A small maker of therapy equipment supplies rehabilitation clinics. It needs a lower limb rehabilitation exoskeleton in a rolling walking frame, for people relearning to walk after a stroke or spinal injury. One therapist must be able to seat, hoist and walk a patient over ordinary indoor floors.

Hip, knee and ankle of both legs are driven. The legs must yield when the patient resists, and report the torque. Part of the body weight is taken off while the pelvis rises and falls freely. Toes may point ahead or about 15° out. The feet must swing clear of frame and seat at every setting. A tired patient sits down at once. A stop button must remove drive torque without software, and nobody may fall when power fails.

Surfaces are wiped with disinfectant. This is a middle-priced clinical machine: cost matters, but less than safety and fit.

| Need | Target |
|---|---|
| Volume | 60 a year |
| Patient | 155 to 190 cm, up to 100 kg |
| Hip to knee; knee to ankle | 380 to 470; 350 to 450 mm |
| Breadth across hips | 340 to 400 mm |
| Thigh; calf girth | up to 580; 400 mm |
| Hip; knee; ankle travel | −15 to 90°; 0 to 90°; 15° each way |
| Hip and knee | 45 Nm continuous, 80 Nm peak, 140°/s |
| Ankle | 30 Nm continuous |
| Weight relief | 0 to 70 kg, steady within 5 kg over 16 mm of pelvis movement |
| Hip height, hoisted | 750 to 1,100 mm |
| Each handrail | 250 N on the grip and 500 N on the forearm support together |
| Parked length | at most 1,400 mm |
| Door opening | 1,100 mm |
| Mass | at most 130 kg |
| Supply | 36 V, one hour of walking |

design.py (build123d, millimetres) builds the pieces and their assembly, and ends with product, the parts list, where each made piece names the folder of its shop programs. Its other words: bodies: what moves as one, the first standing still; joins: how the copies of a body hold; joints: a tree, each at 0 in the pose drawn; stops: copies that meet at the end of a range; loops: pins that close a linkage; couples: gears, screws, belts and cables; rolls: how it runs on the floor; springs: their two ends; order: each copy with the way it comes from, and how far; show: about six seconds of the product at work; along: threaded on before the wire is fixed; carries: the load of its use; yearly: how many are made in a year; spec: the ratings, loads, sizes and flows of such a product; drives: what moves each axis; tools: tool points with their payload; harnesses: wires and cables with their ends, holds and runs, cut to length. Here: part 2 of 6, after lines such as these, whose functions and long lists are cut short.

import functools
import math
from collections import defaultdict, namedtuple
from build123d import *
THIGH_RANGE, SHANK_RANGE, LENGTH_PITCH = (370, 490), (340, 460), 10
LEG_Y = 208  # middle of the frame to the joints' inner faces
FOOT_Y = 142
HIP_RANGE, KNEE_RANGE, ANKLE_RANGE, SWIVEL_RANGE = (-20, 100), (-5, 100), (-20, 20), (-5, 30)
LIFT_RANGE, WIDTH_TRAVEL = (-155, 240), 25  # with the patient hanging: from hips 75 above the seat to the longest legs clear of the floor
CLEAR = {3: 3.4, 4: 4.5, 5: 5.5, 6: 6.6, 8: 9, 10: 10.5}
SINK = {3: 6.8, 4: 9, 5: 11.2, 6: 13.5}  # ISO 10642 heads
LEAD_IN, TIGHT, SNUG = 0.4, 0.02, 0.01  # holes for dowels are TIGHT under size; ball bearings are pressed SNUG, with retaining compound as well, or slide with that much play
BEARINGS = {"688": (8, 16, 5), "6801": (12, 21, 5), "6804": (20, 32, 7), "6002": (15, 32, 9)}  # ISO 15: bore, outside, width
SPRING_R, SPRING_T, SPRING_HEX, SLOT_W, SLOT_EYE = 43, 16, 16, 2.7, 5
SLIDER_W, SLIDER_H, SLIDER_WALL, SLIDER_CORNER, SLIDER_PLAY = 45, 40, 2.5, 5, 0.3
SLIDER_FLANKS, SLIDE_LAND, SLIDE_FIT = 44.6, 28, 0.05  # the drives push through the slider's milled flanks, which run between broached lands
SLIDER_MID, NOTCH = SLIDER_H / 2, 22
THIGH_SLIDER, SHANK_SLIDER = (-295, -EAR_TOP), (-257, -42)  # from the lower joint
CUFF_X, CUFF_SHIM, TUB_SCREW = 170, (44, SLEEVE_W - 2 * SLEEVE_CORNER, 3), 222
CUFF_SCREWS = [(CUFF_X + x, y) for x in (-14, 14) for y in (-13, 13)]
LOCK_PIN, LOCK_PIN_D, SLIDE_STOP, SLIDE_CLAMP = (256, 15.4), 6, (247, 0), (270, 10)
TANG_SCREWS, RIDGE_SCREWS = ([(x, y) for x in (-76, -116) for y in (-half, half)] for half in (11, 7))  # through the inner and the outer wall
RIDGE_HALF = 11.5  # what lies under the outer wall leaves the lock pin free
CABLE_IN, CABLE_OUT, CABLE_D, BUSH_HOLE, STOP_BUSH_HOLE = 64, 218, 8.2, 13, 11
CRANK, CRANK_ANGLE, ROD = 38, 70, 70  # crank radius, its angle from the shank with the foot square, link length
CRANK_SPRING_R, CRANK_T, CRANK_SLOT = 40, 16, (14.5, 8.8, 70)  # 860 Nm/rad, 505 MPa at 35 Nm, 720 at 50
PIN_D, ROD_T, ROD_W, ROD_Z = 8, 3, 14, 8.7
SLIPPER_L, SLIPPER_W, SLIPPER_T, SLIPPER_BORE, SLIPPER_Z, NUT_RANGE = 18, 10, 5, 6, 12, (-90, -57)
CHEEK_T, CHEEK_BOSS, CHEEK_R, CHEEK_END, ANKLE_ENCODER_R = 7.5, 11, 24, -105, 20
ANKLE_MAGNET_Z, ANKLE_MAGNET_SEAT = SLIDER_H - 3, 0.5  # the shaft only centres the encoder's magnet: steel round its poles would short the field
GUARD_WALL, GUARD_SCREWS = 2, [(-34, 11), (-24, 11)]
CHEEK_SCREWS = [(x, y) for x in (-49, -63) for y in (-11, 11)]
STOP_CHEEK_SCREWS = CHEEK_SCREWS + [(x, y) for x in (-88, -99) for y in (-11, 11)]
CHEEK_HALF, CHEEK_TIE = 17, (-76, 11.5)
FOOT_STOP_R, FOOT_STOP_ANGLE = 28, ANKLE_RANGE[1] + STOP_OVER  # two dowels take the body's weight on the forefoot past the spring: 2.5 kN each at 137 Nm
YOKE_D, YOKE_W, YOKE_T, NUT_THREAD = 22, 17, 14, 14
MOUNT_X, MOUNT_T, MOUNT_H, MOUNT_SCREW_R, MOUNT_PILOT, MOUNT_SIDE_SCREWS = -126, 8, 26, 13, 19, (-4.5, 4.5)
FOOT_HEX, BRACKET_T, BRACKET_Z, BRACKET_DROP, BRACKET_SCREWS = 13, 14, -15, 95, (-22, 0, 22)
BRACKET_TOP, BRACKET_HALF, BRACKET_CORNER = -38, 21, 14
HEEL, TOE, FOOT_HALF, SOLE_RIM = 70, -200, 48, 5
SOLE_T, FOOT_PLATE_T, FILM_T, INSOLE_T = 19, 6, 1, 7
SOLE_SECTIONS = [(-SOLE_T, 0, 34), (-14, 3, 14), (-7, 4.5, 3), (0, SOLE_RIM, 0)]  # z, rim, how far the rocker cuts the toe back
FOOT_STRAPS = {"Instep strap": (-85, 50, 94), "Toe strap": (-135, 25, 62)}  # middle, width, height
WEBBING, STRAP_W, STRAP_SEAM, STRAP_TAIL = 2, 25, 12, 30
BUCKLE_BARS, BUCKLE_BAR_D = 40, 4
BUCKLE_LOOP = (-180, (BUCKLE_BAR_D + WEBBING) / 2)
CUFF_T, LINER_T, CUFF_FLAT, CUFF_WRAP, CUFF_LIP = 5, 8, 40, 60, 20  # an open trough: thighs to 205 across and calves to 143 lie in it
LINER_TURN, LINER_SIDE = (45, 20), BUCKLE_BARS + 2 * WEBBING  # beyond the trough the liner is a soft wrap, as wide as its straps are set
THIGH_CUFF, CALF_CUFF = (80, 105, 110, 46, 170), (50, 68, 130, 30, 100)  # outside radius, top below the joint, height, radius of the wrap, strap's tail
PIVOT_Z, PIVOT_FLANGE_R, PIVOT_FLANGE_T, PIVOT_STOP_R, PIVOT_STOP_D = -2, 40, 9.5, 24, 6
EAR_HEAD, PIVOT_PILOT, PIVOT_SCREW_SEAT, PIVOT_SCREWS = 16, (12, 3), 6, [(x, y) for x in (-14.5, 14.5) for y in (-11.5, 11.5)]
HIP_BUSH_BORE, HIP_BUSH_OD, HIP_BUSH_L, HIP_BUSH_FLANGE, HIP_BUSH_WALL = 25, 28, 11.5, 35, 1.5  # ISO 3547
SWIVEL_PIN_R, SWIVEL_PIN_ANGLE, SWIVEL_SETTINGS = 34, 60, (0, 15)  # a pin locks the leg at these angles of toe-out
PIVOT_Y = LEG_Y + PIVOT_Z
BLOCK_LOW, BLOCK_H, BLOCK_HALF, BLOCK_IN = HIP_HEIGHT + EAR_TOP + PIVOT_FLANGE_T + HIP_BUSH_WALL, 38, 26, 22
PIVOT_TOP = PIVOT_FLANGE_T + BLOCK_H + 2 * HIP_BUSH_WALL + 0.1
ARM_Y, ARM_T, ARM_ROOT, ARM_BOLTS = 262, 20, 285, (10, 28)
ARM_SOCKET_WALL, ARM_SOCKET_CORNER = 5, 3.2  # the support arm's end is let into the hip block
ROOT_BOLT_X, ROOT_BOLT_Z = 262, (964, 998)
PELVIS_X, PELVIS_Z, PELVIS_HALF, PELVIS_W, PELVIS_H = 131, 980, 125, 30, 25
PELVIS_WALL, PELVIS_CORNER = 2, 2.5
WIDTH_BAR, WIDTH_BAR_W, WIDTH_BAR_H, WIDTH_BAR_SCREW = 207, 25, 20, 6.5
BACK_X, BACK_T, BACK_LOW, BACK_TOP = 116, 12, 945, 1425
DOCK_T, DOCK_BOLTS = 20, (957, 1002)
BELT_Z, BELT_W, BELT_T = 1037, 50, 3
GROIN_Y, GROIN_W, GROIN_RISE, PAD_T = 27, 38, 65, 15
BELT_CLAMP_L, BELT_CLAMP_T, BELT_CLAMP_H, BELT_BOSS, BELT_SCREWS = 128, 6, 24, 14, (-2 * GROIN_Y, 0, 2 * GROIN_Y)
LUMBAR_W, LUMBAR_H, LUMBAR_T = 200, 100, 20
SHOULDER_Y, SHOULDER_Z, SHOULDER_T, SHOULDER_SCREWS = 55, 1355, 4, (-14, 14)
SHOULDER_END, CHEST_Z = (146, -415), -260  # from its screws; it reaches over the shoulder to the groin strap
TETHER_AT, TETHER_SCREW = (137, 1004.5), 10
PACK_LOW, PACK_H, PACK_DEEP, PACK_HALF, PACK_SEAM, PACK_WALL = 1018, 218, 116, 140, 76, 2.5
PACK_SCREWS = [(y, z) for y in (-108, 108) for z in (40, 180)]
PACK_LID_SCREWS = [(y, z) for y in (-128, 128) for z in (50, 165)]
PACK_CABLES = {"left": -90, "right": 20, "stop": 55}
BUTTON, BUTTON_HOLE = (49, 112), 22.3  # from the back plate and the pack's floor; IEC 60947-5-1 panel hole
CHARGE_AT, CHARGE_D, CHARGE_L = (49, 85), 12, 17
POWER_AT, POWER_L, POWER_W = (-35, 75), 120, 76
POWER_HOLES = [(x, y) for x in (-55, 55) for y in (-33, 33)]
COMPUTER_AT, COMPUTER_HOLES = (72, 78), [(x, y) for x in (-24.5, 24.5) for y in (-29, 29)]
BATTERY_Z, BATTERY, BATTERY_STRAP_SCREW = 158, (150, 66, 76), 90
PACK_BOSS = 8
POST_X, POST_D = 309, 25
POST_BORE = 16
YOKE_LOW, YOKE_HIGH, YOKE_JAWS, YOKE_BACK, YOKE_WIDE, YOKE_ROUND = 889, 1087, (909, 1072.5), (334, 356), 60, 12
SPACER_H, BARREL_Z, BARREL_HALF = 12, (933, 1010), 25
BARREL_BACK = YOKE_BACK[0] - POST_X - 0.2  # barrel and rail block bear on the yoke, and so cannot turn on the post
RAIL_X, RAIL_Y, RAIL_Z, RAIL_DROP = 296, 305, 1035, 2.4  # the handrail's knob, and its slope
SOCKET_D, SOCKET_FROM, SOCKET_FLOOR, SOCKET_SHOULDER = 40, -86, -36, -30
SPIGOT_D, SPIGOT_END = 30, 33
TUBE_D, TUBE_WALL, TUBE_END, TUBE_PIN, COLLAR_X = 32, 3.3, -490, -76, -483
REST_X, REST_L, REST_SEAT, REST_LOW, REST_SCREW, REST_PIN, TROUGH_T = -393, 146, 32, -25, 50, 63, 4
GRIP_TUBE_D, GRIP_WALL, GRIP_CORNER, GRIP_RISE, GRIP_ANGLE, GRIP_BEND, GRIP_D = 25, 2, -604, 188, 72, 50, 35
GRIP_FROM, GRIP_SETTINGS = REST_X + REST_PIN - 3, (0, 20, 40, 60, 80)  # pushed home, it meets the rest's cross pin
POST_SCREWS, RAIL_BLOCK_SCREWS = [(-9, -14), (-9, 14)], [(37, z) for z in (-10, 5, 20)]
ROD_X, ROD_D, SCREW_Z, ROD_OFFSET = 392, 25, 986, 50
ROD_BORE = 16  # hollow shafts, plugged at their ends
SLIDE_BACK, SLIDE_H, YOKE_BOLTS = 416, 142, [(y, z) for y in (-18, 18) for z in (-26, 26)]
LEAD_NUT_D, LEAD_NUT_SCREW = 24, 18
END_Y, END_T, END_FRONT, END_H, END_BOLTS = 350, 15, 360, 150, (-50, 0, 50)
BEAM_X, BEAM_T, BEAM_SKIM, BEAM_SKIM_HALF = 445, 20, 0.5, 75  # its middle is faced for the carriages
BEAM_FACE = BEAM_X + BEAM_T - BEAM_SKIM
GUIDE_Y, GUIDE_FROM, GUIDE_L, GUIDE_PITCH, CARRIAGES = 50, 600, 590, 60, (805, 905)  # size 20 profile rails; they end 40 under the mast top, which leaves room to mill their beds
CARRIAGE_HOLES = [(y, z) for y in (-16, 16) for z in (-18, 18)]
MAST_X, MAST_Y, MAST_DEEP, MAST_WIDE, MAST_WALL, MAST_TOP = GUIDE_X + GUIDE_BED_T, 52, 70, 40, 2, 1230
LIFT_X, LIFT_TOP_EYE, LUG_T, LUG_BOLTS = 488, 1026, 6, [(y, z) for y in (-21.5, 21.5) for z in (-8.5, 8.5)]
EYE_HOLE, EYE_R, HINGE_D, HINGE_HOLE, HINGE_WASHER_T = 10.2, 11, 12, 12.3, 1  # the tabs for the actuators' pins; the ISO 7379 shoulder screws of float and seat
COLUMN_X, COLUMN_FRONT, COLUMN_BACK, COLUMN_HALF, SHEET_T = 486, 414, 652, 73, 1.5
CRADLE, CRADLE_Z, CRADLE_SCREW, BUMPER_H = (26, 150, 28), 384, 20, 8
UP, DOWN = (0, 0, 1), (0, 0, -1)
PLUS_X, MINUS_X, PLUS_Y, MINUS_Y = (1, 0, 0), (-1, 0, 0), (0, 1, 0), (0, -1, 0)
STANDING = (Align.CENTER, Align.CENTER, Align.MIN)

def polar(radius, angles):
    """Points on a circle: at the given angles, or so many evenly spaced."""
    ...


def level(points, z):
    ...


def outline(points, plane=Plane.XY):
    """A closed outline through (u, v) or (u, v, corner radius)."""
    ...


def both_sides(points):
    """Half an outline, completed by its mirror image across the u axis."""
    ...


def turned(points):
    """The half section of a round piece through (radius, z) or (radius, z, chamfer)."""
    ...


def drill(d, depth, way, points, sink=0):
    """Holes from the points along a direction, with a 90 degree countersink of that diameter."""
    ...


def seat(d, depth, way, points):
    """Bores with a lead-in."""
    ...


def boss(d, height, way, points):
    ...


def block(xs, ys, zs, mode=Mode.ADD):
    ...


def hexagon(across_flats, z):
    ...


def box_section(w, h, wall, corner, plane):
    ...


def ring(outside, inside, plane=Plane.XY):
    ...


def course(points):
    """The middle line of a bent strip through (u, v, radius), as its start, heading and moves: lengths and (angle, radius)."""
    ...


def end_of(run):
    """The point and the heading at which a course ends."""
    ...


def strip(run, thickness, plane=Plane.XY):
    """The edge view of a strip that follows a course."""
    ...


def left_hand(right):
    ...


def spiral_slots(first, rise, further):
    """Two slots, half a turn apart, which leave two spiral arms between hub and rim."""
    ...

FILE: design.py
def slider(span, lengths):
    """Box tube with a row of holes for the lock pin and a slot for the stop screw."""
    shortest, longest = lengths
    with BuildPart() as tube:
        extrude(box_section(SLIDER_W, SLIDER_H, SLIDER_WALL, SLIDER_CORNER, Plane(origin=(span[0], 0, SLIDER_MID), x_dir=PLUS_Y, z_dir=PLUS_X)), amount=span[1] - span[0])
        block(span, (-SLIDER_FLANKS / 2, SLIDER_FLANKS / 2), (0, SLIDER_H), Mode.INTERSECT)
        drill(LOCK_PIN_D + 0.2, 4, DOWN, [(LOCK_PIN[0] - length, LOCK_PIN[1], SLIDER_H) for length in range(shortest, longest + 1, LENGTH_PITCH)])
        with BuildSketch():
            with Locations((SLIDE_STOP[0] - (shortest + longest) / 2, 0)):
                SlotOverall(longest - shortest + 4, 4.5)
        extrude(amount=4, mode=Mode.SUBTRACT)
    return tube.part


def make_thigh_slider():
    with BuildPart() as tube:
        add(slider(THIGH_SLIDER, THIGH_RANGE))
        drill(CLEAR[3], 4, UP, level(TANG_SCREWS, 0), sink=SINK[3])
        drill(CLEAR[3], 4, DOWN, level(RIDGE_SCREWS, SLIDER_H), sink=SINK[3])
    return tube.part


def make_shank_slider():
    with BuildPart() as tube:
        add(slider(SHANK_SLIDER, SHANK_RANGE))
        drill(CLEAR[3], 4, UP, level(STOP_CHEEK_SCREWS, 0), sink=SINK[3])
        drill(CLEAR[3], 4, DOWN, level(CHEEK_SCREWS, SLIDER_H), sink=SINK[3])
        for side in (1, -1):
            drill(CLEAR[3], 4, (0, -side, 0), [(MOUNT_X + MOUNT_T / 2, side * SLIDER_FLANKS / 2, SLIDER_MID + z) for z in MOUNT_SIDE_SCREWS], sink=SINK[3])
        with BuildSketch(Plane.XZ):  # the links leave at the back, the sensor leads come in at the front
            with Locations((SHANK_SLIDER[1], SLIDER_MID)):
                RectangleRounded(2 * NOTCH, SLIDER_H - 2 * CHEEK_T + 1, 3.5)
        extrude(amount=SLIDER_W, both=True, mode=Mode.SUBTRACT)
    return tube.part


# ======== Ankle drive

def cheek_plate(half_outline):
    mouth, (_, bore, width) = SHANK_SLIDER[1], BEARINGS["6002"]
    with BuildPart() as cheek:
        extrude(outline(both_sides(half_outline)), amount=CHEEK_T, dir=UP)
        boss(bore + 7, CHEEK_BOSS, UP, [(0, 0, 0)])
        block((CHEEK_END, mouth), (-CHEEK_R, CHEEK_R), (0, SLIDER_WALL), Mode.SUBTRACT)
        seat(bore - SNUG, width, DOWN, [(0, 0, CHEEK_BOSS)])
        drill(27, CHEEK_T, UP, [(0, 0, 0)])
        with BuildSketch():  # the slipper runs here, greased; the ends keep the nut on its screw
            with Locations((sum(NUT_RANGE) / 2, 0)):
                SlotOverall(NUT_RANGE[1] - NUT_RANGE[0] + SLIPPER_L + 0.05, SLIPPER_W + 0.05)
        extrude(amount=CHEEK_T, mode=Mode.SUBTRACT)
    return cheek.part


def make_ankle_cheek():
    with BuildPart() as cheek:
        add(cheek_plate([(CHEEK_R, CHEEK_R, CHEEK_R - 0.1), (-12, CHEEK_R, 30), (-36, CHEEK_HALF, 30), (-70, CHEEK_HALF, 1.5), (-70, RIDGE_HALF, 3.5), (CHEEK_END, RIDGE_HALF, 6)]))
        drill(3, CHEEK_T, UP, level([*CHEEK_SCREWS, *both_sides(GUARD_SCREWS)], 0))
        drill(3, 6, UP, level(polar(ANKLE_ENCODER_R, 2), 0))
    return cheek.part


def make_stop_cheek():
    with BuildPart() as cheek:
        add(cheek_plate([(FOOT_STOP_R + 10, CHEEK_R, 20), (-12, CHEEK_R, 30), (-36, CHEEK_HALF, 30), (CHEEK_END, CHEEK_HALF, 4)]))
        block((CHEEK_TIE[0] - 3.5, CHEEK_TIE[0] + 3.5), (-CHEEK_R, CHEEK_R), (0, SLIDER_WALL + 1.5), Mode.SUBTRACT)  # a cable tie passes under it
        drill(CLEAR[4], CHEEK_T, UP, level(both_sides([CHEEK_TIE]), 0))
        drill(3, CHEEK_T, UP, level(STOP_CHEEK_SCREWS, 0))
        drill(PIN_D - TIGHT, CHEEK_T, UP, level(polar(FOOT_STOP_R, 2), 0))
    return cheek.part


def make_motor_mount():
    half = SLIDER_W / 2 - SLIDER_WALL - 0.1
    corner = [(MOUNT_H / 2, 9.5, 2), (8, 14, 6), (8, half, 1)]  # cut back for the lock pin
    with BuildPart() as mount:
        extrude(outline(both_sides([*corner, *[(-x, y, r) for x, y, r in reversed(corner)]])), amount=MOUNT_T, dir=UP)
        seat(MOUNT_PILOT, MOUNT_T, UP, [(0, 0, 0)])
        drill(CLEAR[3], MOUNT_T, DOWN, level(polar(MOUNT_SCREW_R, range(45, 360, 90)), MOUNT_T))
        for side in (1, -1):
            drill(3, 8, (0, -side, 0), [(x, side * half, MOUNT_T / 2) for x in MOUNT_SIDE_SCREWS])
    return mount.part


def make_nut_yoke():
    pin, tip, end = PIN_D / 2 - 0.02, SLIPPER_BORE / 2 - 0.01, SLIPPER_Z + SLIPPER_T
    with BuildPart() as yoke:
        revolve(turned(both_sides([(0, end), (tip, end, LEAD_IN), (tip, SLIPPER_Z), (pin, SLIPPER_Z), (pin, YOKE_W / 2), (YOKE_D / 2, YOKE_W / 2)])), Axis.Z)
        for side in (1, -1):
            block((side * YOKE_T / 2, side * YOKE_D), (-YOKE_D, YOKE_D), (-end, end), Mode.SUBTRACT)
        drill(NUT_THREAD, YOKE_T, PLUS_X, [(-YOKE_T / 2, 0, 0)])  # M14 x 1, for the ball nut's nose
    return yoke.part


def make_slipper():
    with BuildPart() as slipper:
        with BuildSketch():
            SlotOverall(SLIPPER_L, SLIPPER_W)
        extrude(amount=SLIPPER_T)
        drill(SLIPPER_BORE, SLIPPER_T, UP, [(0, 0, 0)])
    return slipper.part


def make_ankle_link():
    with BuildPart() as link:
        with BuildSketch():
            SlotCenterPoint((ROD / 2, 0), (0, 0), ROD_W)
        extrude(amount=ROD_T)
        drill(PIN_D + 0.03, ROD_T, UP, [(0, 0, 0), (ROD, 0, 0)])
    return link.part


def make_crank_spring():
    with BuildPart() as spring:
        with BuildSketch():
            Circle(CRANK_SPRING_R)
            with Locations((0, CRANK)):
                Circle(8)
        extrude(amount=CRANK_T)
        fillet([edge for edge in spring.edges().filter_by(Axis.Z) if edge.center().Y > 1], 6)
        extrude(spiral_slots(*CRANK_SLOT), amount=CRANK_T, dir=UP, mode=Mode.SUBTRACT)
        extrude(hexagon(SPRING_HEX, 0), amount=CRANK_T, mode=Mode.SUBTRACT)
        seat(PIN_D - TIGHT, CRANK_T, DOWN, [(0, CRANK, CRANK_T)])
    return spring.part


def make_crank_collar():
    with BuildPart() as collar:
        extrude(ring(12, PIN_D + 0.1), amount=5)
    return collar.part


def make_ankle_shaft():
    journal, collar, shoulder = BEARINGS["6002"][0] / 2 - 0.01, 10, SLIDER_MID + CRANK_T / 2
    inner, outer, nose = CHEEK_BOSS + SLIDER_PLAY, SLIDER_H - CHEEK_BOSS, BRACKET_Z + BRACKET_T  # the inner bearing finds its place in the tube before its bond sets
    tip = ANKLE_MAGNET_Z + ANKLE_MAGNET_SEAT
    with BuildPart() as shaft:
        revolve(turned([(0, BRACKET_Z + 0.5), (journal, BRACKET_Z + 0.5, 1), (journal, inner), (9.2, inner, LEAD_IN), (9.2, shoulder), (collar, shoulder), (collar, outer, LEAD_IN),
                        (journal, outer), (journal, tip, LEAD_IN), (0, tip)]), Axis.Z)
        for flats, low, high in ((FOOT_HEX, BRACKET_Z, nose), (SPRING_HEX, inner, shoulder)):
            with BuildSketch(Plane.XY.offset(low)):
                Circle(collar + 1)
                RegularPolygon((flats - 0.04) / 2, 6, major_radius=False, mode=Mode.SUBTRACT)
            extrude(amount=high - low, mode=Mode.SUBTRACT)
        drill(6, 13, UP, [(0, 0, BRACKET_Z + 0.5)])
        drill(6.05, ANKLE_MAGNET_SEAT, DOWN, [(0, 0, tip)])  # the encoder's magnet
    return shaft.part


def make_foot_bracket():
    with BuildPart() as bracket:
        extrude(outline(both_sides([(BRACKET_TOP, BRACKET_HALF, BRACKET_CORNER), (45, BRACKET_HALF, 40), (BRACKET_DROP - 15, 31, 12), (BRACKET_DROP, 31)])), amount=BRACKET_T, dir=UP)
        extrude(outline(both_sides([(40, 9, 5.5), (BRACKET_DROP - 20, 18, 6)])), amount=BRACKET_T, dir=UP, mode=Mode.SUBTRACT)
        with BuildSketch():
            RegularPolygon(FOOT_HEX / 2, 6, major_radius=False, rotation=90 - CRANK_ANGLE)
            for middle in (0, 180):  # the stop cheek's dowels run here
                SlotArc(CenterArc((0, 0), FOOT_STOP_R, middle - FOOT_STOP_ANGLE + 0.5, 2 * FOOT_STOP_ANGLE - 1, mode=Mode.PRIVATE), PIN_D + 0.5)
        extrude(amount=BRACKET_T, mode=Mode.SUBTRACT)
        drill(5, 15, MINUS_X, [(BRACKET_DROP, y, BRACKET_T / 2) for y in BRACKET_SCREWS])
    return bracket.part


def ankle_guard(rear):
    """A hood over crank and links, screwed to the outer cheek."""
    def behind(points, z):
        return outline([(x, rear * y, *radius) for x, y, *radius in points], Plane.XY.offset(z))

    with BuildPart() as guard:
        extrude(behind([(-56, 23), (-56, 26.5), (-14, 50, 30), (14, 50, 22), (36, 24.6), (-12, 24.6), (-20, 23)], 0), amount=SLIDER_H, dir=UP)
        extrude(behind([(-58, 20), (-58, 23.1), (-13.5, 48, 28), (13, 48, 20), (37.3, 20)], GUARD_WALL), amount=SLIDER_H - 2 * GUARD_WALL, dir=UP, mode=Mode.SUBTRACT)
        extrude(behind([(-40, 6, 3), (-40, 32, 3), (-18, 32, 3), (-18, 6, 3)], SLIDER_H), amount=GUARD_WALL, dir=UP)
        drill(CLEAR[3], GUARD_WALL, UP, [(x, rear * y, SLIDER_H) for x, y in GUARD_SCREWS])
    return guard.part


def make_ankle_guard_left():
    return ankle_guard(1)


def make_ankle_guard_right():
    return ankle_guard(-1)


def make_ankle_pad():
    with BuildPart() as pad:
        extrude(outline(both_sides([(BRACKET_TOP, BRACKET_HALF, BRACKET_CORNER), (14, BRACKET_HALF, 4)])), amount=6, dir=UP)
        drill(19, 6, UP, [(0, 0, 0)])
    return pad.part


# ======== Foot and cuffs

FOOT_TAB = LEG_Y + BRACKET_Z + BRACKET_T / 2 - FOOT_Y  # the foot's middle line to the bracket's screws


def foot_outline(z, rim=0, rocker=0):
    half, toe = FOOT_HALF + rim, TOE - rim + rocker
    with BuildSketch(Plane.XY.offset(z)) as sketch:
        with Locations(((toe + HEEL + rim) / 2, 0)):
            SlotOverall(HEEL + rim - toe, 2 * half)
    return sketch.sketch


def make_foot_plate():
    with BuildPart() as plate:
        extrude(foot_outline(0), amount=FOOT_PLATE_T)
        extrude(outline([(-60, 0), (31, 0), (31, FOOT_TAB + 8, 4), (-54, FOOT_TAB + 8, 4), (-54, FOOT_HALF, 4), (-60, FOOT_HALF)]), amount=FOOT_PLATE_T, dir=UP)
        drill(CLEAR[5], FOOT_PLATE_T, UP, [(x, FOOT_TAB, 0) for x in BRACKET_SCREWS])
    return plate.part


def make_sole():
    with BuildPart() as sole:
        loft([foot_outline(*section) for section in SOLE_SECTIONS], ruled=True)
        for middle, width, _ in FOOT_STRAPS.values():  # the straps pass under the plate
            block((middle - width / 2 - 1, middle + width / 2 + 1), (-60, 60), (-WEBBING, 0), Mode.SUBTRACT)
    return sole.part


def make_insole():
    with BuildPart() as insole:
        extrude(foot_outline(0), amount=INSOLE_T)
    return insole.part


HEEL_CUP_T, HEEL_CUP_SIDE, HEEL_CUP_H = 3, 80, 79
HEEL_CUP = ((HEEL - FOOT_HALF - HEEL_CUP_SIDE, -FOOT_HALF - HEEL_CUP_T / 2), 0, [HEEL_CUP_SIDE, (180, FOOT_HALF + HEEL_CUP_T / 2), HEEL_CUP_SIDE])
HEEL_WINDOW_ANGLES, HEEL_WINDOW_Z = (25, 65), (12, 34)


def make_heel_cup():  # its edge, which a shoemaker turns under the insole, ends at the plate
    with BuildPart() as cup:
        extrude(strip(HEEL_CUP, HEEL_CUP_T), amount=HEEL_CUP_H, dir=UP)
        for side in (1, -1):
            window = outline([(0, 0), *polar(2 * FOOT_HALF, [side * angle for angle in HEEL_WINDOW_ANGLES])], Plane((HEEL - FOOT_HALF, 0, HEEL_WINDOW_Z[0])))
            extrude(window, amount=HEEL_WINDOW_Z[1] - HEEL_WINDOW_Z[0], dir=UP, mode=Mode.SUBTRACT)
    return cup.part


def foot_strap_course(height):
    """From the tail round one bar of the buckle, under the plate, and round the other bar to its seam."""
    side, under, bar = FOOT_HALF + WEBBING / 2 + 1, -WEBBING / 2, BUCKLE_BARS / 2
    _, _, moves = course([(-bar, height), (-side, height, 26), (-side, under, 3), (side, under, 3), (side, height, 26), (bar, height)])
    return (-bar - STRAP_TAIL, height + 2 * BUCKLE_LOOP[1]), 0, [STRAP_TAIL, BUCKLE_LOOP, *moves, BUCKLE_LOOP, STRAP_SEAM]


def foot_strap(name):
    _, width, height = FOOT_STRAPS[name]
    with BuildPart() as strap:
        extrude(strip(foot_strap_course(height), WEBBING, Plane.YZ), amount=width / 2, both=True)
    return strap.part


def make_instep_strap():
    with BuildPart() as strap:
        add(foot_strap("Instep strap"))
        with BuildSketch(Plane.XZ):
            with Locations((0, 26)):
                RectangleRounded(30, 18, 3)
        extrude(amount=2 * FOOT_HALF, both=True, mode=Mode.SUBTRACT)
    return strap.part


def make_toe_strap():
    return foot_strap("Toe strap")


def cuff_half(outside, depth, *beyond):
    """From the flat, round the trough and along its lip, so far inside the shell's outer face."""
    return (CUFF_FLAT / 2, depth), 0, [(CUFF_WRAP, outside - depth), CUFF_LIP, *beyond]


def cuff_course(half):
    (u, v), heading = end_of(half)
    return (-u, v), -heading, [*reversed(half[2]), CUFF_FLAT, *half[2]]


def webbing_course(outside, *beyond):
    """From a little before the lip, on its outside, to where the buckle begins."""
    lap, radius = 15, outside + WEBBING / 2
    start, heading = end_of(((CUFF_FLAT / 2, -WEBBING / 2), 0, [(CUFF_WRAP - lap, radius)]))
    return start, heading, [(lap, radius), CUFF_LIP, (LINER_TURN[0], LINER_TURN[1] + CUFF_T + (LINER_T + WEBBING) / 2), *beyond]


def facing_out(run, back=0):
    """The place so far before a course's end, with z to its right."""
    point, heading = end_of(run)
    along, out = (Vector(way) for way in polar(1, (heading, heading - 90)))
    return Plane(Vector(point) - along * back, x_dir=along, z_dir=out).location


def strap_screw(cuff):
    return facing_out(cuff_half(cuff[0], 0), CUFF_LIP / 2)


def cuff_layers(cuff):
    outside, wrap, rest = cuff[0], cuff[3], 180 - CUFF_WRAP - LINER_TURN[0]
    liner = (outside, CUFF_T + LINER_T / 2, LINER_TURN, LINER_SIDE, (rest, wrap))
    corner = (rest, round(wrap + CUFF_T + (LINER_T + WEBBING) / 2 - CUFF_T / (1 - math.cos(math.radians(rest))), 1))
    flap, across = end_of(cuff_half(*liner))[0][0] - 2, 2 * end_of(webbing_course(outside, LINER_SIDE, corner))[0][0]
    back = (-rest, corner[1] + 1)  # the tail is laid back on the strap, where hook and loop tape keeps it
    tail = round(cuff[4] - WEBBING - math.radians(rest) * back[1])
    return {"shell": (cuff_course(cuff_half(outside, CUFF_T / 2)), CUFF_T),
            "liner": (cuff_course(cuff_half(*liner, flap)), LINER_T),
            "tab": (webbing_course(outside, WEBBING, BUCKLE_LOOP, STRAP_SEAM), WEBBING),
            "strap": (webbing_course(outside, LINER_SIDE, corner, across, corner, WEBBING, BUCKLE_LOOP, WEBBING, back, tail), WEBBING)}


def cuff_shell(cuff):  # 92 MPa at the drive's peak torque
    top, height = cuff[1:3]
    with BuildPart() as shell:
        extrude(strip(*cuff_layers(cuff)["shell"]), amount=height, dir=UP)
        drill(CLEAR[5], CUFF_T, MINUS_Y, [(y, CUFF_T, x - top) for x, y in CUFF_SCREWS], sink=SINK[5])
        with Locations(*[place * strap_screw(cuff) for pair in strap_places(cuff) for place in pair]):
            drill(5, CUFF_T, DOWN, [(0, 0, 0)])
    return shell.part


def strap_places(cuff):
    """For each of the two straps, a place on either lip."""
    return [(Location((0, 0, z)), Location((0, 0, z), (0, 180, 0))) for z in (STRAP_W, cuff[2] - STRAP_W)]


def cuff_liner(cuff):
    with BuildPart() as liner:
        extrude(strip(*cuff_layers(cuff)["liner"]), amount=cuff[2], dir=UP)
    return liner.part


def cuff_webbing(cuff, layer):  # the tab's loop is sewn shut, but drawn open
    with BuildPart() as webbing:
        extrude(strip(*cuff_layers(cuff)[layer]), amount=STRAP_W / 2, both=True)
        with Locations(strap_screw(cuff)):
            drill(CLEAR[5], WEBBING, UP, [(0, 0, 0)])
    return webbing.part


def make_cuff_shim():
    with BuildPart() as shim:
        with Locations((CUFF_X, 0, 0)):
            Box(*CUFF_SHIM, align=STANDING)
        fillet(shim.edges().filter_by(Axis.Z), 3)
        drill(CLEAR[5], CUFF_SHIM[2], UP, level(CUFF_SCREWS, 0))
    return shim.part


def make_thigh_cuff():
    return cuff_shell(THIGH_CUFF)


def make_thigh_liner():
    return cuff_liner(THIGH_CUFF)


def make_thigh_strap():
    return cuff_webbing(THIGH_CUFF, "strap")


def make_thigh_tab():
    return cuff_webbing(THIGH_CUFF, "tab")


def make_calf_cuff():
    return cuff_shell(CALF_CUFF)


def make_calf_liner():
    return cuff_liner(CALF_CUFF)


def make_calf_strap():
    return cuff_webbing(CALF_CUFF, "strap")


def make_calf_tab():
    return cuff_webbing(CALF_CUFF, "tab")


# ======== Waist and backpack

def make_hip_pivot():
    journal, pilot, screws = HIP_BUSH_BORE / 2 - 0.02, PIVOT_PILOT[0] / 2 - 0.015, level(PIVOT_SCREWS, PIVOT_FLANGE_T)
    settings = [90 + side * (90 - SWIVEL_PIN_ANGLE - toe_out) for toe_out in SWIVEL_SETTINGS for side in (1, -1)]  # for either leg
    with BuildPart() as pivot:
        with BuildSketch():
            Circle(PIVOT_FLANGE_R)
            with Locations((0, 2 - BLOCK_IN)):
                RectangleRounded(2 * BLOCK_HALF, 2 * PIVOT_FLANGE_R, 10, align=(Align.CENTER, Align.MIN), mode=Mode.INTERSECT)
        extrude(amount=PIVOT_FLANGE_T)
        revolve(turned([(0, -PIVOT_PILOT[1]), (pilot, -PIVOT_PILOT[1], LEAD_IN), (pilot, 0), (journal, 0), (journal, PIVOT_TOP, 0.8), (0, PIVOT_TOP)]), Axis.Z)
        drill(8, 20, DOWN, [(0, 0, PIVOT_TOP)])
        drill(CLEAR[6], PIVOT_FLANGE_T, DOWN, screws)
        drill(11, PIVOT_FLANGE_T - PIVOT_SCREW_SEAT, DOWN, screws)
        drill(PIVOT_STOP_D - TIGHT, PIVOT_FLANGE_T, UP, [(0, PIVOT_STOP_R, 0)])
        drill(LOCK_PIN_D + 0.1, PIVOT_FLANGE_T, UP, level(polar(SWIVEL_PIN_R, settings), 0))
    return pivot.part

@functools.cache
def make_hip_block_right():
    arm, half, over = ARM_Y - PIVOT_Y, ARM_T / 2 + ARM_SOCKET_WALL, 7
    with BuildPart() as part:
        extrude(outline([(-BLOCK_HALF, -BLOCK_IN, 12), (BLOCK_HALF, -BLOCK_IN, 12), (BLOCK_HALF, arm + half, 2), (-BLOCK_HALF, arm + half, 4)], Plane.XY.offset(-over)), amount=BLOCK_H + 2 * over, dir=UP)
        for face, out in ((0, -over), (BLOCK_H, over)):
            block((-BLOCK_HALF, BLOCK_HALF), (-BLOCK_IN, arm - half), (face, face + out), Mode.SUBTRACT)
        seat(HIP_BUSH_OD, BLOCK_H / 2, UP, [(0, 0, 0)])
        seat(HIP_BUSH_OD, BLOCK_H / 2, DOWN, [(0, 0, BLOCK_H)])
        with BuildSketch():  # the pivot's dowel runs here
            SlotArc(CenterArc((0, 0), PIVOT_STOP_R, 90 - SWIVEL_RANGE[1] + 0.5, SWIVEL_RANGE[1] - SWIVEL_RANGE[0] - 1, mode=Mode.PRIVATE), PIVOT_STOP_D + 0.45)
        extrude(amount=5.5, mode=Mode.SUBTRACT)
        with BuildSketch(Plane.YZ):
            with Locations((arm, BLOCK_H / 2)):
                RectangleRounded(ARM_T + 0.05, BLOCK_H + 2 * ARM_SOCKET_CORNER, ARM_SOCKET_CORNER)
        extrude(amount=BLOCK_HALF, mode=Mode.SUBTRACT)
        drill(CLEAR[8], BLOCK_HALF, PLUS_X, [(-BLOCK_HALF, arm, z) for z in ARM_BOLTS])
        drill(LOCK_PIN_D + 0.1, BLOCK_H, UP, level(polar(SWIVEL_PIN_R, [SWIVEL_PIN_ANGLE]), 0))
    return part.part


def make_hip_block_left():
    return left_hand(make_hip_block_right())


def make_support_arm():
    root = ARM_ROOT - BLOCK_HALF
    with BuildPart() as arm:
        extrude(outline([(-BLOCK_HALF, 0), (0, 0), (root, 945 - BLOCK_LOW), (root, BARREL_Z[1] - BLOCK_LOW), (0, BLOCK_H), (-BLOCK_HALF, BLOCK_H)], Plane.XZ), amount=ARM_T / 2, both=True)
        drill(8, 24, PLUS_X, [(-BLOCK_HALF, 0, z) for z in ARM_BOLTS])
        drill(CLEAR[8], ARM_T, PLUS_Y, [(ROOT_BOLT_X - BLOCK_HALF, -ARM_T / 2, z - BLOCK_LOW) for z in ROOT_BOLT_Z])
        for face in (1, -1):  # countersunk from both faces, so that it serves either side
            drill(CLEAR[5], ARM_T / 2, (0, -face, 0), [(PELVIS_X + side * WIDTH_BAR_SCREW - BLOCK_HALF, face * ARM_T / 2, PELVIS_Z - BLOCK_LOW) for side in (1, -1)], sink=SINK[5])
        drill(5, ARM_T, PLUS_Y, [(TETHER_AT[0] - BLOCK_HALF, -ARM_T / 2, TETHER_AT[1] - TETHER_SCREW - BLOCK_LOW)])
    return arm.part


def make_width_bar():
    with BuildPart() as bar:
        Box(WIDTH_BAR_W, WIDTH_BAR, WIDTH_BAR_H, align=(Align.CENTER, Align.MAX, Align.CENTER))
        drill(5, 15, MINUS_Y, [(side * WIDTH_BAR_SCREW, 0, 0) for side in (1, -1)])
    return bar.part


def make_pelvic_beam():
    with BuildPart() as beam:
        extrude(box_section(PELVIS_W, PELVIS_H, PELVIS_WALL, PELVIS_CORNER, Plane.XZ), amount=PELVIS_HALF, both=True)
        drill(CLEAR[6], PELVIS_W, PLUS_X, [(-PELVIS_W / 2, 0, 0)])
    return beam.part


def make_dock():
    front, notch, pelvis = BACK_X - ROD_X, BACK_X + PELVIS_W - ROD_X, PELVIS_Z - SCREW_Z
    low, high, half = -38, 26, PELVIS_H / 2 + 0.15
    with BuildPart() as dock:
        extrude(outline([(front, low), (-24, low, 14), (-24, -70, 8), (17, -70, 8), (17, 70, 8), (-24, 70, 8), (-24, high, 14), (front, high),
                         (front, pelvis + half), (notch, pelvis + half, 2.6), (notch, pelvis - half, 2.6), (front, pelvis - half)], Plane.XZ), amount=DOCK_T / 2, both=True)
        with BuildSketch(Plane.XZ):
            with Locations((-185, pelvis), (-85, pelvis)):
                SlotOverall(88, 36)
        extrude(amount=DOCK_T, both=True, mode=Mode.SUBTRACT)
        seat(ROD_D + 0.1, DOCK_T, PLUS_Y, [(0, -DOCK_T / 2, side * ROD_OFFSET) for side in (1, -1)])
        drill(20, DOCK_T, PLUS_Y, [(0, -DOCK_T / 2, 0)])
        for side in (1, -1):
            drill(6, 12, (0, 0, -side), [(0, 0, side * 70)])
        drill(8, 22, PLUS_X, [(front, 0, z - SCREW_Z) for z in DOCK_BOLTS])
        drill(6, 13, PLUS_X, [(notch, 0, pelvis)])
    return dock.part


def back_outline(low, top, rim):
    half = [(120 + rim, low, 15), (120 + rim, 1240 - BACK_LOW, 100), (85 + rim, top, 40)]
    return outline([*half, *[(-y, z, r) for y, z, r in reversed(half)]], Plane.YZ)


BACK_WINDOWS = [[(62, 12), (106, 12), (106, 54), (62, 54)], [(35, 123), (101, 123), (101, 247), (28, 247)],
                [(27, 259), (108, 259), (88, 396), (16, 396)], [(14, 424), (82, 424), (70, 468), (14, 468)]]


def make_back_plate():  # a spine and a rim: 95 MPa if the patient leans back with 400 N
    def at(points):
        return [(0, y, z - BACK_LOW) for y, z in points]

    with BuildPart() as plate:
        extrude(back_outline(0, BACK_TOP - BACK_LOW, 0), amount=BACK_T, dir=PLUS_X)
        for window in BACK_WINDOWS:
            for side in (1, -1):
                extrude(outline([(side * y, z, 10) for y, z in window], Plane.YZ), amount=BACK_T, dir=PLUS_X, mode=Mode.SUBTRACT)
        drill(CLEAR[8], BACK_T, PLUS_X, at((0, z) for z in DOCK_BOLTS))
        drill(CLEAR[6], BACK_T, PLUS_X, at([(0, PELVIS_Z)]))
        drill(4, BACK_T, PLUS_X, at((y, PACK_LOW + z) for y, z in PACK_SCREWS))
        drill(6, BACK_T, PLUS_X, at((y, BELT_Z) for y in BELT_SCREWS))
        drill(5, BACK_T, PLUS_X, at((side * SHOULDER_Y + y, SHOULDER_Z) for side in (1, -1) for y in SHOULDER_SCREWS))
    return plate.part


def make_back_pad():
    with BuildPart() as pad:
        extrude(back_outline(BELT_Z + BELT_W / 2 + 4 - BACK_LOW, BACK_TOP + 25 - BACK_LOW, 8), amount=PAD_T, dir=PLUS_X)
    return pad.part


def make_pelvic_pad():
    with BuildPart() as pad:
        with BuildSketch(Plane.YZ):
            RectangleRounded(68, 60, 12)
        extrude(amount=PAD_T)
    return pad.part


def make_lumbar_pad():  # it bridges from the back pad to the pelvic pads, over the belt clamp and the straps' loops
    with BuildPart() as pad:
        with BuildSketch(Plane.YZ):
            RectangleRounded(LUMBAR_W, LUMBAR_H, 20)
        extrude(amount=LUMBAR_T)
    return pad.part


BELT_FRONT, BELT_HALF, BELT_LAP, BELT_TAIL = -255, 168, 4, -110  # what is left to let out lies round the far side
WAIST_BELT = course([(BELT_FRONT, -50), (BELT_FRONT, BELT_HALF, 110), (-BELT_T / 2, BELT_HALF, 100), (-BELT_T / 2, -BELT_HALF, 100), (BELT_FRONT - BELT_LAP, -BELT_HALF, 110),
                     (BELT_FRONT - BELT_LAP, BELT_HALF + BELT_LAP, 110 + BELT_LAP), (BELT_TAIL, BELT_HALF + BELT_LAP)])
CLAMP_FACE, CLAMP_CROWN = -2 * BELT_T - BELT_CLAMP_T, (BELT_CLAMP_H - BELT_CLAMP_T) / 2
GROIN_SEAM = course([(-2.5 * BELT_T - 0.2, -80), (-2.5 * BELT_T - 0.2, -36, 10), (CLAMP_FACE - BELT_T / 2, -15, 10), (CLAMP_FACE - BELT_T / 2, CLAMP_CROWN)])
GROIN_SLING = course([(-1.5 * BELT_T, CLAMP_CROWN), (-1.5 * BELT_T, -120, 120), (-70, -222, 60), (-180, -222, 60), (BELT_FRONT + BELT_T, -115, 110), (BELT_FRONT + BELT_T, GROIN_RISE)])
GROIN_STRAP = (*GROIN_SEAM[:2], [*GROIN_SEAM[2], (-180, (BELT_CLAMP_T + BELT_T) / 2), *GROIN_SLING[2]])
SHOULDER_STRAP = course([(SHOULDER_T / 2, -15), (SHOULDER_T / 2, 68, 9), (55, 8, 90), (112, -118, 200), (SHOULDER_END[0], -208, 150), SHOULDER_END])
TETHER = course([(-ARM_T / 2 - 1, -10), (-ARM_T / 2 - 1, 2, 3), (ARM_T / 2 + 1, 2, 3), (ARM_T / 2 + 1, -75, 100), (28, -160, 100), (28, -430)])


def make_waist_belt():
    with BuildPart() as belt:
        extrude(strip(WAIST_BELT, BELT_T), amount=BELT_W / 2, both=True)
        drill(BELT_BOSS + 0.5, 2 * BELT_T, MINUS_X, [(0, y, 0) for y in BELT_SCREWS])
    return belt.part


def make_groin_strap():  # the patient hangs in two of these: sewn round the belt clamp behind, buckled to a shoulder strap in front
    with BuildPart() as strap:
        extrude(strip(GROIN_STRAP, BELT_T, Plane.XZ), amount=GROIN_W / 2, both=True)
    return strap.part


def make_belt_clamp():  # its bosses pass through the belt and bear on the back plate
    screws, face = [(0, y, 0) for y in BELT_SCREWS], -CLAMP_FACE
    with BuildPart() as clamp:
        with BuildSketch(Plane.XZ):
            with Locations((0, face - BELT_CLAMP_T / 2)):
                SlotOverall(BELT_CLAMP_H, BELT_CLAMP_T)
        extrude(amount=BELT_CLAMP_L / 2, both=True)
        boss(BELT_BOSS, 2 * BELT_T, UP, screws)
        drill(CLEAR[6], face, DOWN, [(x, y, face) for x, y, _ in screws], sink=SINK[6])
    return clamp.part


CHEST_STRAP = ((SHOULDER_Y + 20, WEBBING / 2), 180, [SHOULDER_Y + 20 - BUCKLE_BARS / 2, BUCKLE_LOOP, 2 * STRAP_TAIL])


def make_chest_strap():
    with BuildPart() as strap:
        extrude(strip(CHEST_STRAP, WEBBING), amount=STRAP_W / 2, both=True)
    return strap.part


def make_shoulder_strap():
    with BuildPart() as strap:
        extrude(strip(SHOULDER_STRAP, SHOULDER_T, Plane.XZ), amount=BELT_W / 2, both=True)
        drill(CLEAR[5], SHOULDER_T, PLUS_X, [(0, y, 0) for y in SHOULDER_SCREWS])
    return strap.part


def make_tether():
    with BuildPart() as strap:
        extrude(strip(TETHER, WEBBING, Plane.YZ), amount=12.5, both=True)
        drill(CLEAR[5], WEBBING, PLUS_Y, [(0, ARM_T / 2, -TETHER_SCREW)])
    return strap.part


@functools.cache
def pack_body(wall):
    """The backpack, from the back plate (x) and its own floor (z)."""
    side = [(wall, wall, 22 - wall), (PACK_DEEP - 4 - wall, wall, 34 - wall), (PACK_DEEP + 2 - wall, 125, 400), (PACK_DEEP - 8 - wall, PACK_H - 6 - wall, 30 - wall),
            (45, PACK_H + 1 - wall, 150), (wall, PACK_H - 1 - wall, 22 - wall)]
    with BuildPart() as body:
        extrude(outline(side, Plane.XZ), amount=PACK_HALF - wall, both=True)
        ends = body.faces().sort_by(Axis.Y)
        fillet(ends[0].edges() + ends[-1].edges(), 14 - wall)
    return body.part


def pack_bosses():
    return [(PACK_WALL, at[0] + y, at[1] + z) for at, holes in ((POWER_AT, POWER_HOLES), (COMPUTER_AT, COMPUTER_HOLES)) for y, z in holes] + \
           [(PACK_WALL, side * BATTERY_STRAP_SCREW, BATTERY_Z + z) for side in (1, -1) for z in (-12, 12)]


def pack_half(keep):
    with BuildPart() as half:
        add(pack_body(0))
        add(pack_body(PACK_WALL), mode=Mode.SUBTRACT)
        for y, z in PACK_LID_SCREWS:
            block((PACK_SEAM - 14, PACK_SEAM + 4), (y - math.copysign(6, y), math.copysign(PACK_HALF - 1, y)), (z - 6, z + 6))
        for name, y in PACK_CABLES.items():
            drill(STOP_BUSH_HOLE if name == "stop" else BUSH_HOLE, 2 * PACK_WALL, UP, [(PACK_SEAM, y, 0)])
        split(bisect_by=Plane.YZ.offset(PACK_SEAM), keep=keep)
    return half.part


def make_pack_tray():
    with BuildPart() as tray:
        add(pack_half(Keep.BOTTOM))
        boss(7, PACK_BOSS, PLUS_X, pack_bosses())
        drill(2.3, PACK_BOSS + 0.8, PLUS_X, [(x - 0.8, y, z) for x, y, z in pack_bosses()])
        for side in (1, -1):  # ledges for the battery
            edge = BATTERY_Z + side * (BATTERY[1] / 2 + 0.3)
            block((PACK_WALL, 20), (-60, 60), (edge, edge + side * PACK_WALL))
        drill(2.3, 11, MINUS_X, [(PACK_SEAM, y, z) for y, z in PACK_LID_SCREWS])
        drill(CLEAR[4], PACK_WALL, PLUS_X, [(0, y, z) for y, z in PACK_SCREWS])
        drill(BUTTON_HOLE, PACK_WALL, PLUS_Y, [(BUTTON[0], -PACK_HALF, BUTTON[1])])
        drill(CHARGE_D + 0.4, PACK_WALL, MINUS_Y, [(CHARGE_AT[0], PACK_HALF, CHARGE_AT[1])])
    return tray.part


def make_pack_lid():
    with BuildPart() as lid:
        add(pack_half(Keep.TOP))
        drill(CLEAR[3], 4, PLUS_X, [(PACK_SEAM, y, z) for y, z in PACK_LID_SCREWS])
        drill(7.5, 40, PLUS_X, [(PACK_SEAM + 4, y, z) for y, z in PACK_LID_SCREWS])
        with BuildSketch(Plane.YZ.offset(PACK_DEEP - 20)):  # vents
            with Locations((0, 60), (0, 150)):
                with GridLocations(0, 8, 1, 4):
                    SlotOverall(50, 3)
        extrude(amount=30, mode=Mode.SUBTRACT)
    return lid.part


def battery_strap_course():
    foot, top, half = PACK_BOSS + SHEET_T / 2, BATTERY[2] + SHEET_T / 2, BATTERY[0] / 2 + SHEET_T / 2 + 0.5
    end, radius = BATTERY_STRAP_SCREW + 7, 1.5 * SHEET_T
    return course([(foot, -end), (foot, -half, radius), (top, -half, radius), (top, half, radius), (foot, half, radius), (foot, end)])


def make_battery_strap():
    with BuildPart() as strap:
        extrude(strip(battery_strap_course(), SHEET_T), amount=20, both=True)
        drill(CLEAR[3], SHEET_T, PLUS_X, [(PACK_BOSS, side * BATTERY_STRAP_SCREW, z) for side in (1, -1) for z in (-12, 12)])
    return strap.part


# ======== Arms and handrails

POST_FLAT = POST_D / 2 - 1
POST_SET_SCREWS = {"yoke": YOKE_LOW + 10, "barrel": 982}
RAIL_BLOCK_HALF, RAIL_BLOCK_OUT, RAIL_BLOCK_TAIL = RAIL_Z - BARREL_Z[1], RAIL_Y + SOCKET_D / 2 - ARM_Y, YOKE_WIDE / 2 + 10


def make_arm_post():
    with BuildPart() as post:
        revolve(turned([(POST_BORE / 2, 0), (POST_D / 2, 0, 1), (POST_D / 2, YOKE_HIGH - YOKE_LOW, 1), (POST_BORE / 2, YOKE_HIGH - YOKE_LOW)]), Axis.Z)
        block((-POST_D, POST_D), (POST_FLAT, POST_D), (0, YOKE_HIGH - YOKE_LOW), Mode.SUBTRACT)  # the barrel's set screw bears here
    return post.part


def make_arm_yoke():
    front, inside, back = ARM_ROOT - POST_X, YOKE_BACK[0] - POST_X, YOKE_BACK[1] - POST_X
    low, high, top = YOKE_JAWS[0] - YOKE_LOW, YOKE_JAWS[1] - YOKE_LOW, YOKE_HIGH - YOKE_LOW
    bolts = [(inside, y, SCREW_Z + z - YOKE_LOW) for y, z in YOKE_BOLTS]
    with BuildPart() as yoke:
        extrude(outline([(front, 0), (back, 0), (back, top), (front, top), (front, high), (inside, high), (inside, low), (front, low)], Plane.XZ), amount=YOKE_WIDE / 2, both=True)
        fillet(yoke.edges().filter_by(Axis.Z).group_by(Axis.X)[0], YOKE_ROUND)
        seat(POST_D + 0.03, top, DOWN, [(0, 0, top)])
        drill(8, back, MINUS_X, [(back, 0, POST_SET_SCREWS["yoke"] - YOKE_LOW)])
        drill(CLEAR[8], back - inside, PLUS_X, bolts)
        drill(14, 9, PLUS_X, bolts)
        drill(5, 10, DOWN, level(POST_SCREWS, top))  # their washers lap over the post's end
        for side in (1, -1):  # in both faces, so that it serves either side
            drill(5, 14, (0, -side, 0), [(x, side * YOKE_WIDE / 2, RAIL_Z + z - YOKE_LOW) for x, z in RAIL_BLOCK_SCREWS])
    return yoke.part


def make_post_spacer():
    with BuildPart() as spacer:
        revolve(turned([(POST_D / 2 + 0.1, 0, LEAD_IN), (22, 0, 1), (22, SPACER_H, 1), (POST_D / 2 + 0.1, SPACER_H, LEAD_IN)]), Axis.Z)
    return spacer.part


@functools.cache
def make_arm_barrel_right():
    front, back, height = ARM_ROOT - POST_X, BARREL_BACK, BARREL_Z[1] - BARREL_Z[0]
    tongue = ROOT_BOLT_X - POST_X - 16
    with BuildPart() as barrel:
        extrude(outline([(tongue, -BARREL_HALF), (back, -BARREL_HALF), (back, BARREL_HALF - 6), (back - 6, BARREL_HALF), (front + 6, BARREL_HALF), (front, BARREL_HALF - 6),
                         (front, -ARM_T / 2), (tongue, -ARM_T / 2)]), amount=height, dir=UP)
        seat(POST_D + 0.05, height, DOWN, [(0, 0, height)])
        drill(8, BARREL_HALF, MINUS_Y, [(0, BARREL_HALF, POST_SET_SCREWS["barrel"] - BARREL_Z[0])])
        drill(8, BARREL_HALF, MINUS_Y, [(ROOT_BOLT_X - POST_X, 0, z - BARREL_Z[0]) for z in ROOT_BOLT_Z])
    return barrel.part


def make_arm_barrel_left():
    return left_hand(make_arm_barrel_right())


@functools.cache
def make_rail_block_right():
    rail = Location((RAIL_X - POST_X, RAIL_Y - ARM_Y, 0), (0, -RAIL_DROP, 0))
    front, neck, back, side = RAIL_X + SOCKET_SHOULDER + 1 - POST_X, ARM_ROOT - POST_X, YOKE_BACK[1] - POST_X - 3, YOKE_WIDE / 2
    with BuildPart() as part:
        extrude(outline([(neck, -BARREL_HALF), (BARREL_BACK, -BARREL_HALF), (BARREL_BACK, RAIL_BLOCK_OUT), (front, RAIL_BLOCK_OUT), (front, RAIL_BLOCK_OUT - SOCKET_D), (neck, RAIL_BLOCK_OUT - SOCKET_D, 10)]),
                amount=RAIL_BLOCK_HALF, both=True)
        block((BARREL_BACK, back), (side, RAIL_BLOCK_TAIL), (-RAIL_BLOCK_HALF, RAIL_BLOCK_HALF))  # its tail is screwed to the yoke
        seat(POST_D + 0.05, 2 * RAIL_BLOCK_HALF, DOWN, [(0, 0, RAIL_BLOCK_HALF)])
        with Locations(rail):
            drill(SPIGOT_D, 2 * SPIGOT_END, MINUS_X, [(SPIGOT_END + 1, 0, 0)])
        drill(CLEAR[10], SOCKET_D / 2, MINUS_Y, [(RAIL_X - POST_X, RAIL_BLOCK_OUT, 0)])
        drill(CLEAR[5], RAIL_BLOCK_TAIL - side, PLUS_Y, [(x, side, z) for x, z in RAIL_BLOCK_SCREWS])
    return part.part


def make_rail_block_left():
    return left_hand(make_rail_block_right())


def make_rail_socket():
    """Its axis is z, the handrail's x. The knob draws the spigot against its bore, and keeps it from turning."""
    spigot = SPIGOT_D / 2 - 0.025
    with BuildPart() as socket:
        revolve(turned([(0, SOCKET_FLOOR), (TUBE_D / 2 + 0.1, SOCKET_FLOOR), (TUBE_D / 2 + 0.1, SOCKET_FROM, 0.6), (SOCKET_D / 2, SOCKET_FROM, 1), (SOCKET_D / 2, SOCKET_SHOULDER, 1),
                        (spigot, SOCKET_SHOULDER), (spigot, SPIGOT_END, 2), (0, SPIGOT_END)]), Axis.Z)
        drill(10, SPIGOT_D, PLUS_Y, [(0, -SPIGOT_D / 2, 0)])
        drill(6, SOCKET_D / 2, PLUS_X, [(0, 0, TUBE_PIN)])
    return socket.part


def make_arm_tube():
    with BuildPart() as tube:
        extrude(ring(TUBE_D, TUBE_D - 2 * TUBE_WALL, Plane.YZ.offset(TUBE_END)), amount=SOCKET_FLOOR - TUBE_END)
        drill(6.2, TUBE_D, DOWN, [(TUBE_PIN, 0, 0), (REST_X + REST_PIN, 0, TUBE_D / 2), (COLLAR_X, 0, 0)])
    return tube.part


def make_grip_collar():
    with BuildPart() as collar:
        revolve(turned(both_sides([(TUBE_D / 2 + 0.05, 7, LEAD_IN), (22, 7, 1.5)])), Axis.Z)
        drill(6, 22, PLUS_X, [(0, 0, 0)])
    return collar.part


def grip_top(rise):
    back, up = polar(rise, [GRIP_ANGLE])[0]
    return GRIP_CORNER - back, 0, up


def bent_grip(outside, inside, start, rise):
    with BuildPart() as grip:
        with BuildLine() as path:
            FilletPolyline((start, 0, 0), (GRIP_CORNER, 0, 0), grip_top(rise), radius=GRIP_BEND)
        sweep(ring(outside, inside, Plane.YZ.offset(start)), path.line)
    return grip.part


def make_grip_tube():
    with BuildPart() as tube:
        add(bent_grip(GRIP_TUBE_D, GRIP_TUBE_D - 2 * GRIP_WALL, GRIP_FROM, GRIP_RISE))
        drill(6.2, TUBE_D, DOWN, [(COLLAR_X + out, 0, 0) for out in GRIP_SETTINGS])  # the thumb screw passes one of these and bears on the far wall
    return tube.part


def make_rest_block():
    with BuildPart() as part:
        extrude(outline([(-25, REST_LOW, 10), (25, REST_LOW, 10), (25, 18, 10), (36, REST_SEAT - 3), (36, REST_SEAT), (-36, REST_SEAT), (-36, REST_SEAT - 3), (-25, 18, 10)], Plane.YZ), amount=REST_L / 2, both=True)
        seat(TUBE_D + 0.3, REST_L, MINUS_X, [(REST_L / 2, 0, 0)])
        block((-38, 38), (-21, 21), (-20, REST_SEAT), Mode.SUBTRACT)  # hollow under the trough
        for side in (1, -1):  # for heat-set inserts
            drill(6, 10, DOWN, [(side * REST_SCREW, 0, REST_SEAT)])
            drill(7, 12, UP, [(side * REST_PIN, 0, REST_LOW)])
        drill(6.3, 21, UP, [(REST_PIN, 0, 0)])  # the rear set screw passes the tube as a cross pin and is run home
    return part.part


def trough_course(inset):
    radius = 26 - inset
    return course([(inset - 52, 76), (inset - 52, inset, radius), (52 - inset, inset, radius), (52 - inset, 76)])


def trough(inset, thickness, hole):
    with BuildPart() as part:
        extrude(strip(trough_course(inset), thickness, Plane.YZ), amount=REST_L / 2, both=True)
        drill(hole, 20, UP, [(side * REST_SCREW, 0, 0) for side in (1, -1)])
    return part.part


def make_forearm_trough():
    return trough(TROUGH_T / 2, TROUGH_T, CLEAR[5])


def make_forearm_pad():
    return trough(TROUGH_T + LINER_T / 2, LINER_T, 12)


def make_slide_block():
    front = YOKE_BACK[1] - ROD_X
    with BuildPart() as part:
        block((front, SLIDE_BACK - ROD_X), (-YOKE_WIDE / 2, YOKE_WIDE / 2), (-SLIDE_H / 2, SLIDE_H / 2))
        seat(ROD_D + 3, YOKE_WIDE, PLUS_Y, [(0, -YOKE_WIDE / 2, side * ROD_OFFSET) for side in (1, -1)])  # ISO 3547 bushes
        seat(LEAD_NUT_D + 0.25, YOKE_WIDE, PLUS_Y, [(0, -YOKE_WIDE / 2, 0)])
        drill(5, 14, PLUS_Y, [(side * LEAD_NUT_SCREW, -YOKE_WIDE / 2, 0) for side in (1, -1)])
        drill(8, 18, PLUS_X, [(front, y, z) for y, z in YOKE_BOLTS])
    return part.part


def make_guide_rod():
    with BuildPart() as rod:
        extrude(ring(ROD_D, ROD_BORE, Plane.XZ), amount=END_Y + END_T, both=True)
    return rod.part


STOP_SLEEVE_D, STOP_SLEEVE_WALL = 30, 2.3
STOP_SLEEVES = {"outer": END_Y - ARM_Y - YOKE_WIDE / 2 - WIDTH_TRAVEL, "inner": ARM_Y - YOKE_WIDE / 2 - WIDTH_TRAVEL - DOCK_T / 2}


def stop_sleeve(length):
    with BuildPart() as sleeve:
        extrude(ring(STOP_SLEEVE_D, STOP_SLEEVE_D - 2 * STOP_SLEEVE_WALL), amount=length)
    return sleeve.part


def make_outer_stop():
    return stop_sleeve(STOP_SLEEVES["outer"])


def make_inner_stop():
    return stop_sleeve(STOP_SLEEVES["inner"])


def make_end_plate():
    front, back = END_FRONT - ROD_X, BEAM_X + BEAM_T - ROD_X
    with BuildPart() as plate:
        extrude(outline(both_sides([(front, END_H / 2, 6), (back, END_H / 2, 3)]), Plane.XZ), amount=END_T / 2, both=True)
        seat(ROD_D + 0.05, END_T, PLUS_Y, [(0, -END_T / 2, side * ROD_OFFSET) for side in (1, -1)])
        seat(14, END_T, PLUS_Y, [(0, -END_T / 2, 0)])
        drill(CLEAR[8], END_T, PLUS_Y, [(back - BEAM_T / 2, -END_T / 2, z) for z in END_BOLTS])
        drill(6, -front, PLUS_X, [(front, 0, side * ROD_OFFSET) for side in (1, -1)])
    return plate.part


# ======== Lift and column

BEAM_CLIP, BEAM_WINDOWS, BEAM_WINDOW_H = (186, -60), [(155, 207), (231, 309)], 76
BEAM_NECK, BEAM_TAIL = (-111, -21), -209  # at both ends of the lift they leave 25 for a finger in the column's slot
BEAM_MIDDLE, BEAM_NOTCH, BEAM_OPENING = 44, -186, (-166, -36)  # the seat's heel enters the notch
BEAM_SHOULDER, BEAM_BUMPER = MAST_TOP - LIFT_RANGE[1] - BUMPER_H - SCREW_Z, 45  # its bumpers meet the mast top


def make_cross_beam():
    low, high = BEAM_NECK
    half = [(BEAM_MIDDLE / 2, BEAM_NOTCH, 6), (BEAM_MIDDLE / 2, BEAM_TAIL, 4), (72, BEAM_TAIL, 4), (72, low, 10), (120, low, 20), (165, -SLIDE_H / 2, 20), (END_Y, -SLIDE_H / 2), (END_Y, SLIDE_H / 2),
            (105, SLIDE_H / 2, 10), (105, high, 10), (BEAM_BUMPER + 13, high, 10), (BEAM_BUMPER + 13, BEAM_SHOULDER, 3), (29, BEAM_SHOULDER, 6), (29, LIFT_TOP_EYE + 15 - SCREW_Z, 4)]
    with BuildPart() as beam:
        extrude(outline([*half, *[(-p[0], *p[1:]) for p in reversed(half)]], Plane.YZ), amount=BEAM_T, dir=PLUS_X)
        with BuildSketch(Plane.YZ):
            for near, far in BEAM_WINDOWS:
                with GridLocations(near + far, 0, 2, 1):
                    RectangleRounded(far - near, BEAM_WINDOW_H, 12)
            with Locations((0, sum(BEAM_OPENING) / 2)):
                RectangleRounded(BEAM_MIDDLE, BEAM_OPENING[1] - BEAM_OPENING[0], 12)
        extrude(amount=BEAM_T, mode=Mode.SUBTRACT)
        block((BEAM_T - BEAM_SKIM, BEAM_T), (-BEAM_SKIM_HALF, BEAM_SKIM_HALF), (BEAM_TAIL, SLIDE_H / 2), Mode.SUBTRACT)
        drill(CLEAR[5], BEAM_T, PLUS_X, [(0, side * GUIDE_Y + y, middle + z - SCREW_Z) for side in (1, -1) for middle in CARRIAGES for y, z in CARRIAGE_HOLES])
        drill(6, BEAM_T, PLUS_X, [(0, y, LIFT_TOP_EYE + z - SCREW_Z) for y, z in LUG_BOLTS])
        drill(4, 12, MINUS_X, [(BEAM_T, *BEAM_CLIP)])
        for side in (1, -1):
            drill(8, 22, (0, -side, 0), [(BEAM_T / 2, side * END_Y, z) for z in END_BOLTS])
    return beam.part


def make_lift_lug():
    back = BEAM_FACE - LIFT_X
    with BuildPart() as lug:
        block((back, back + 8), (-27.5, 27.5), (-15, 15))
        block((back, 12), (-LUG_T / 2, LUG_T / 2), (-9.5, 15))
        drill(EYE_HOLE, LUG_T, PLUS_Y, [(0, -LUG_T / 2, 0)])
        drill(CLEAR[6], 8, PLUS_X, [(back, y, z) for y, z in LUG_BOLTS])
    return lug.part


def on_lever(angle, x, z):
    """The point of the float's lever that stands at x, z from its pivot when it is raised by the angle."""
    return tuple(Vector(x, z).rotate(Axis.Z, -angle))[:2]
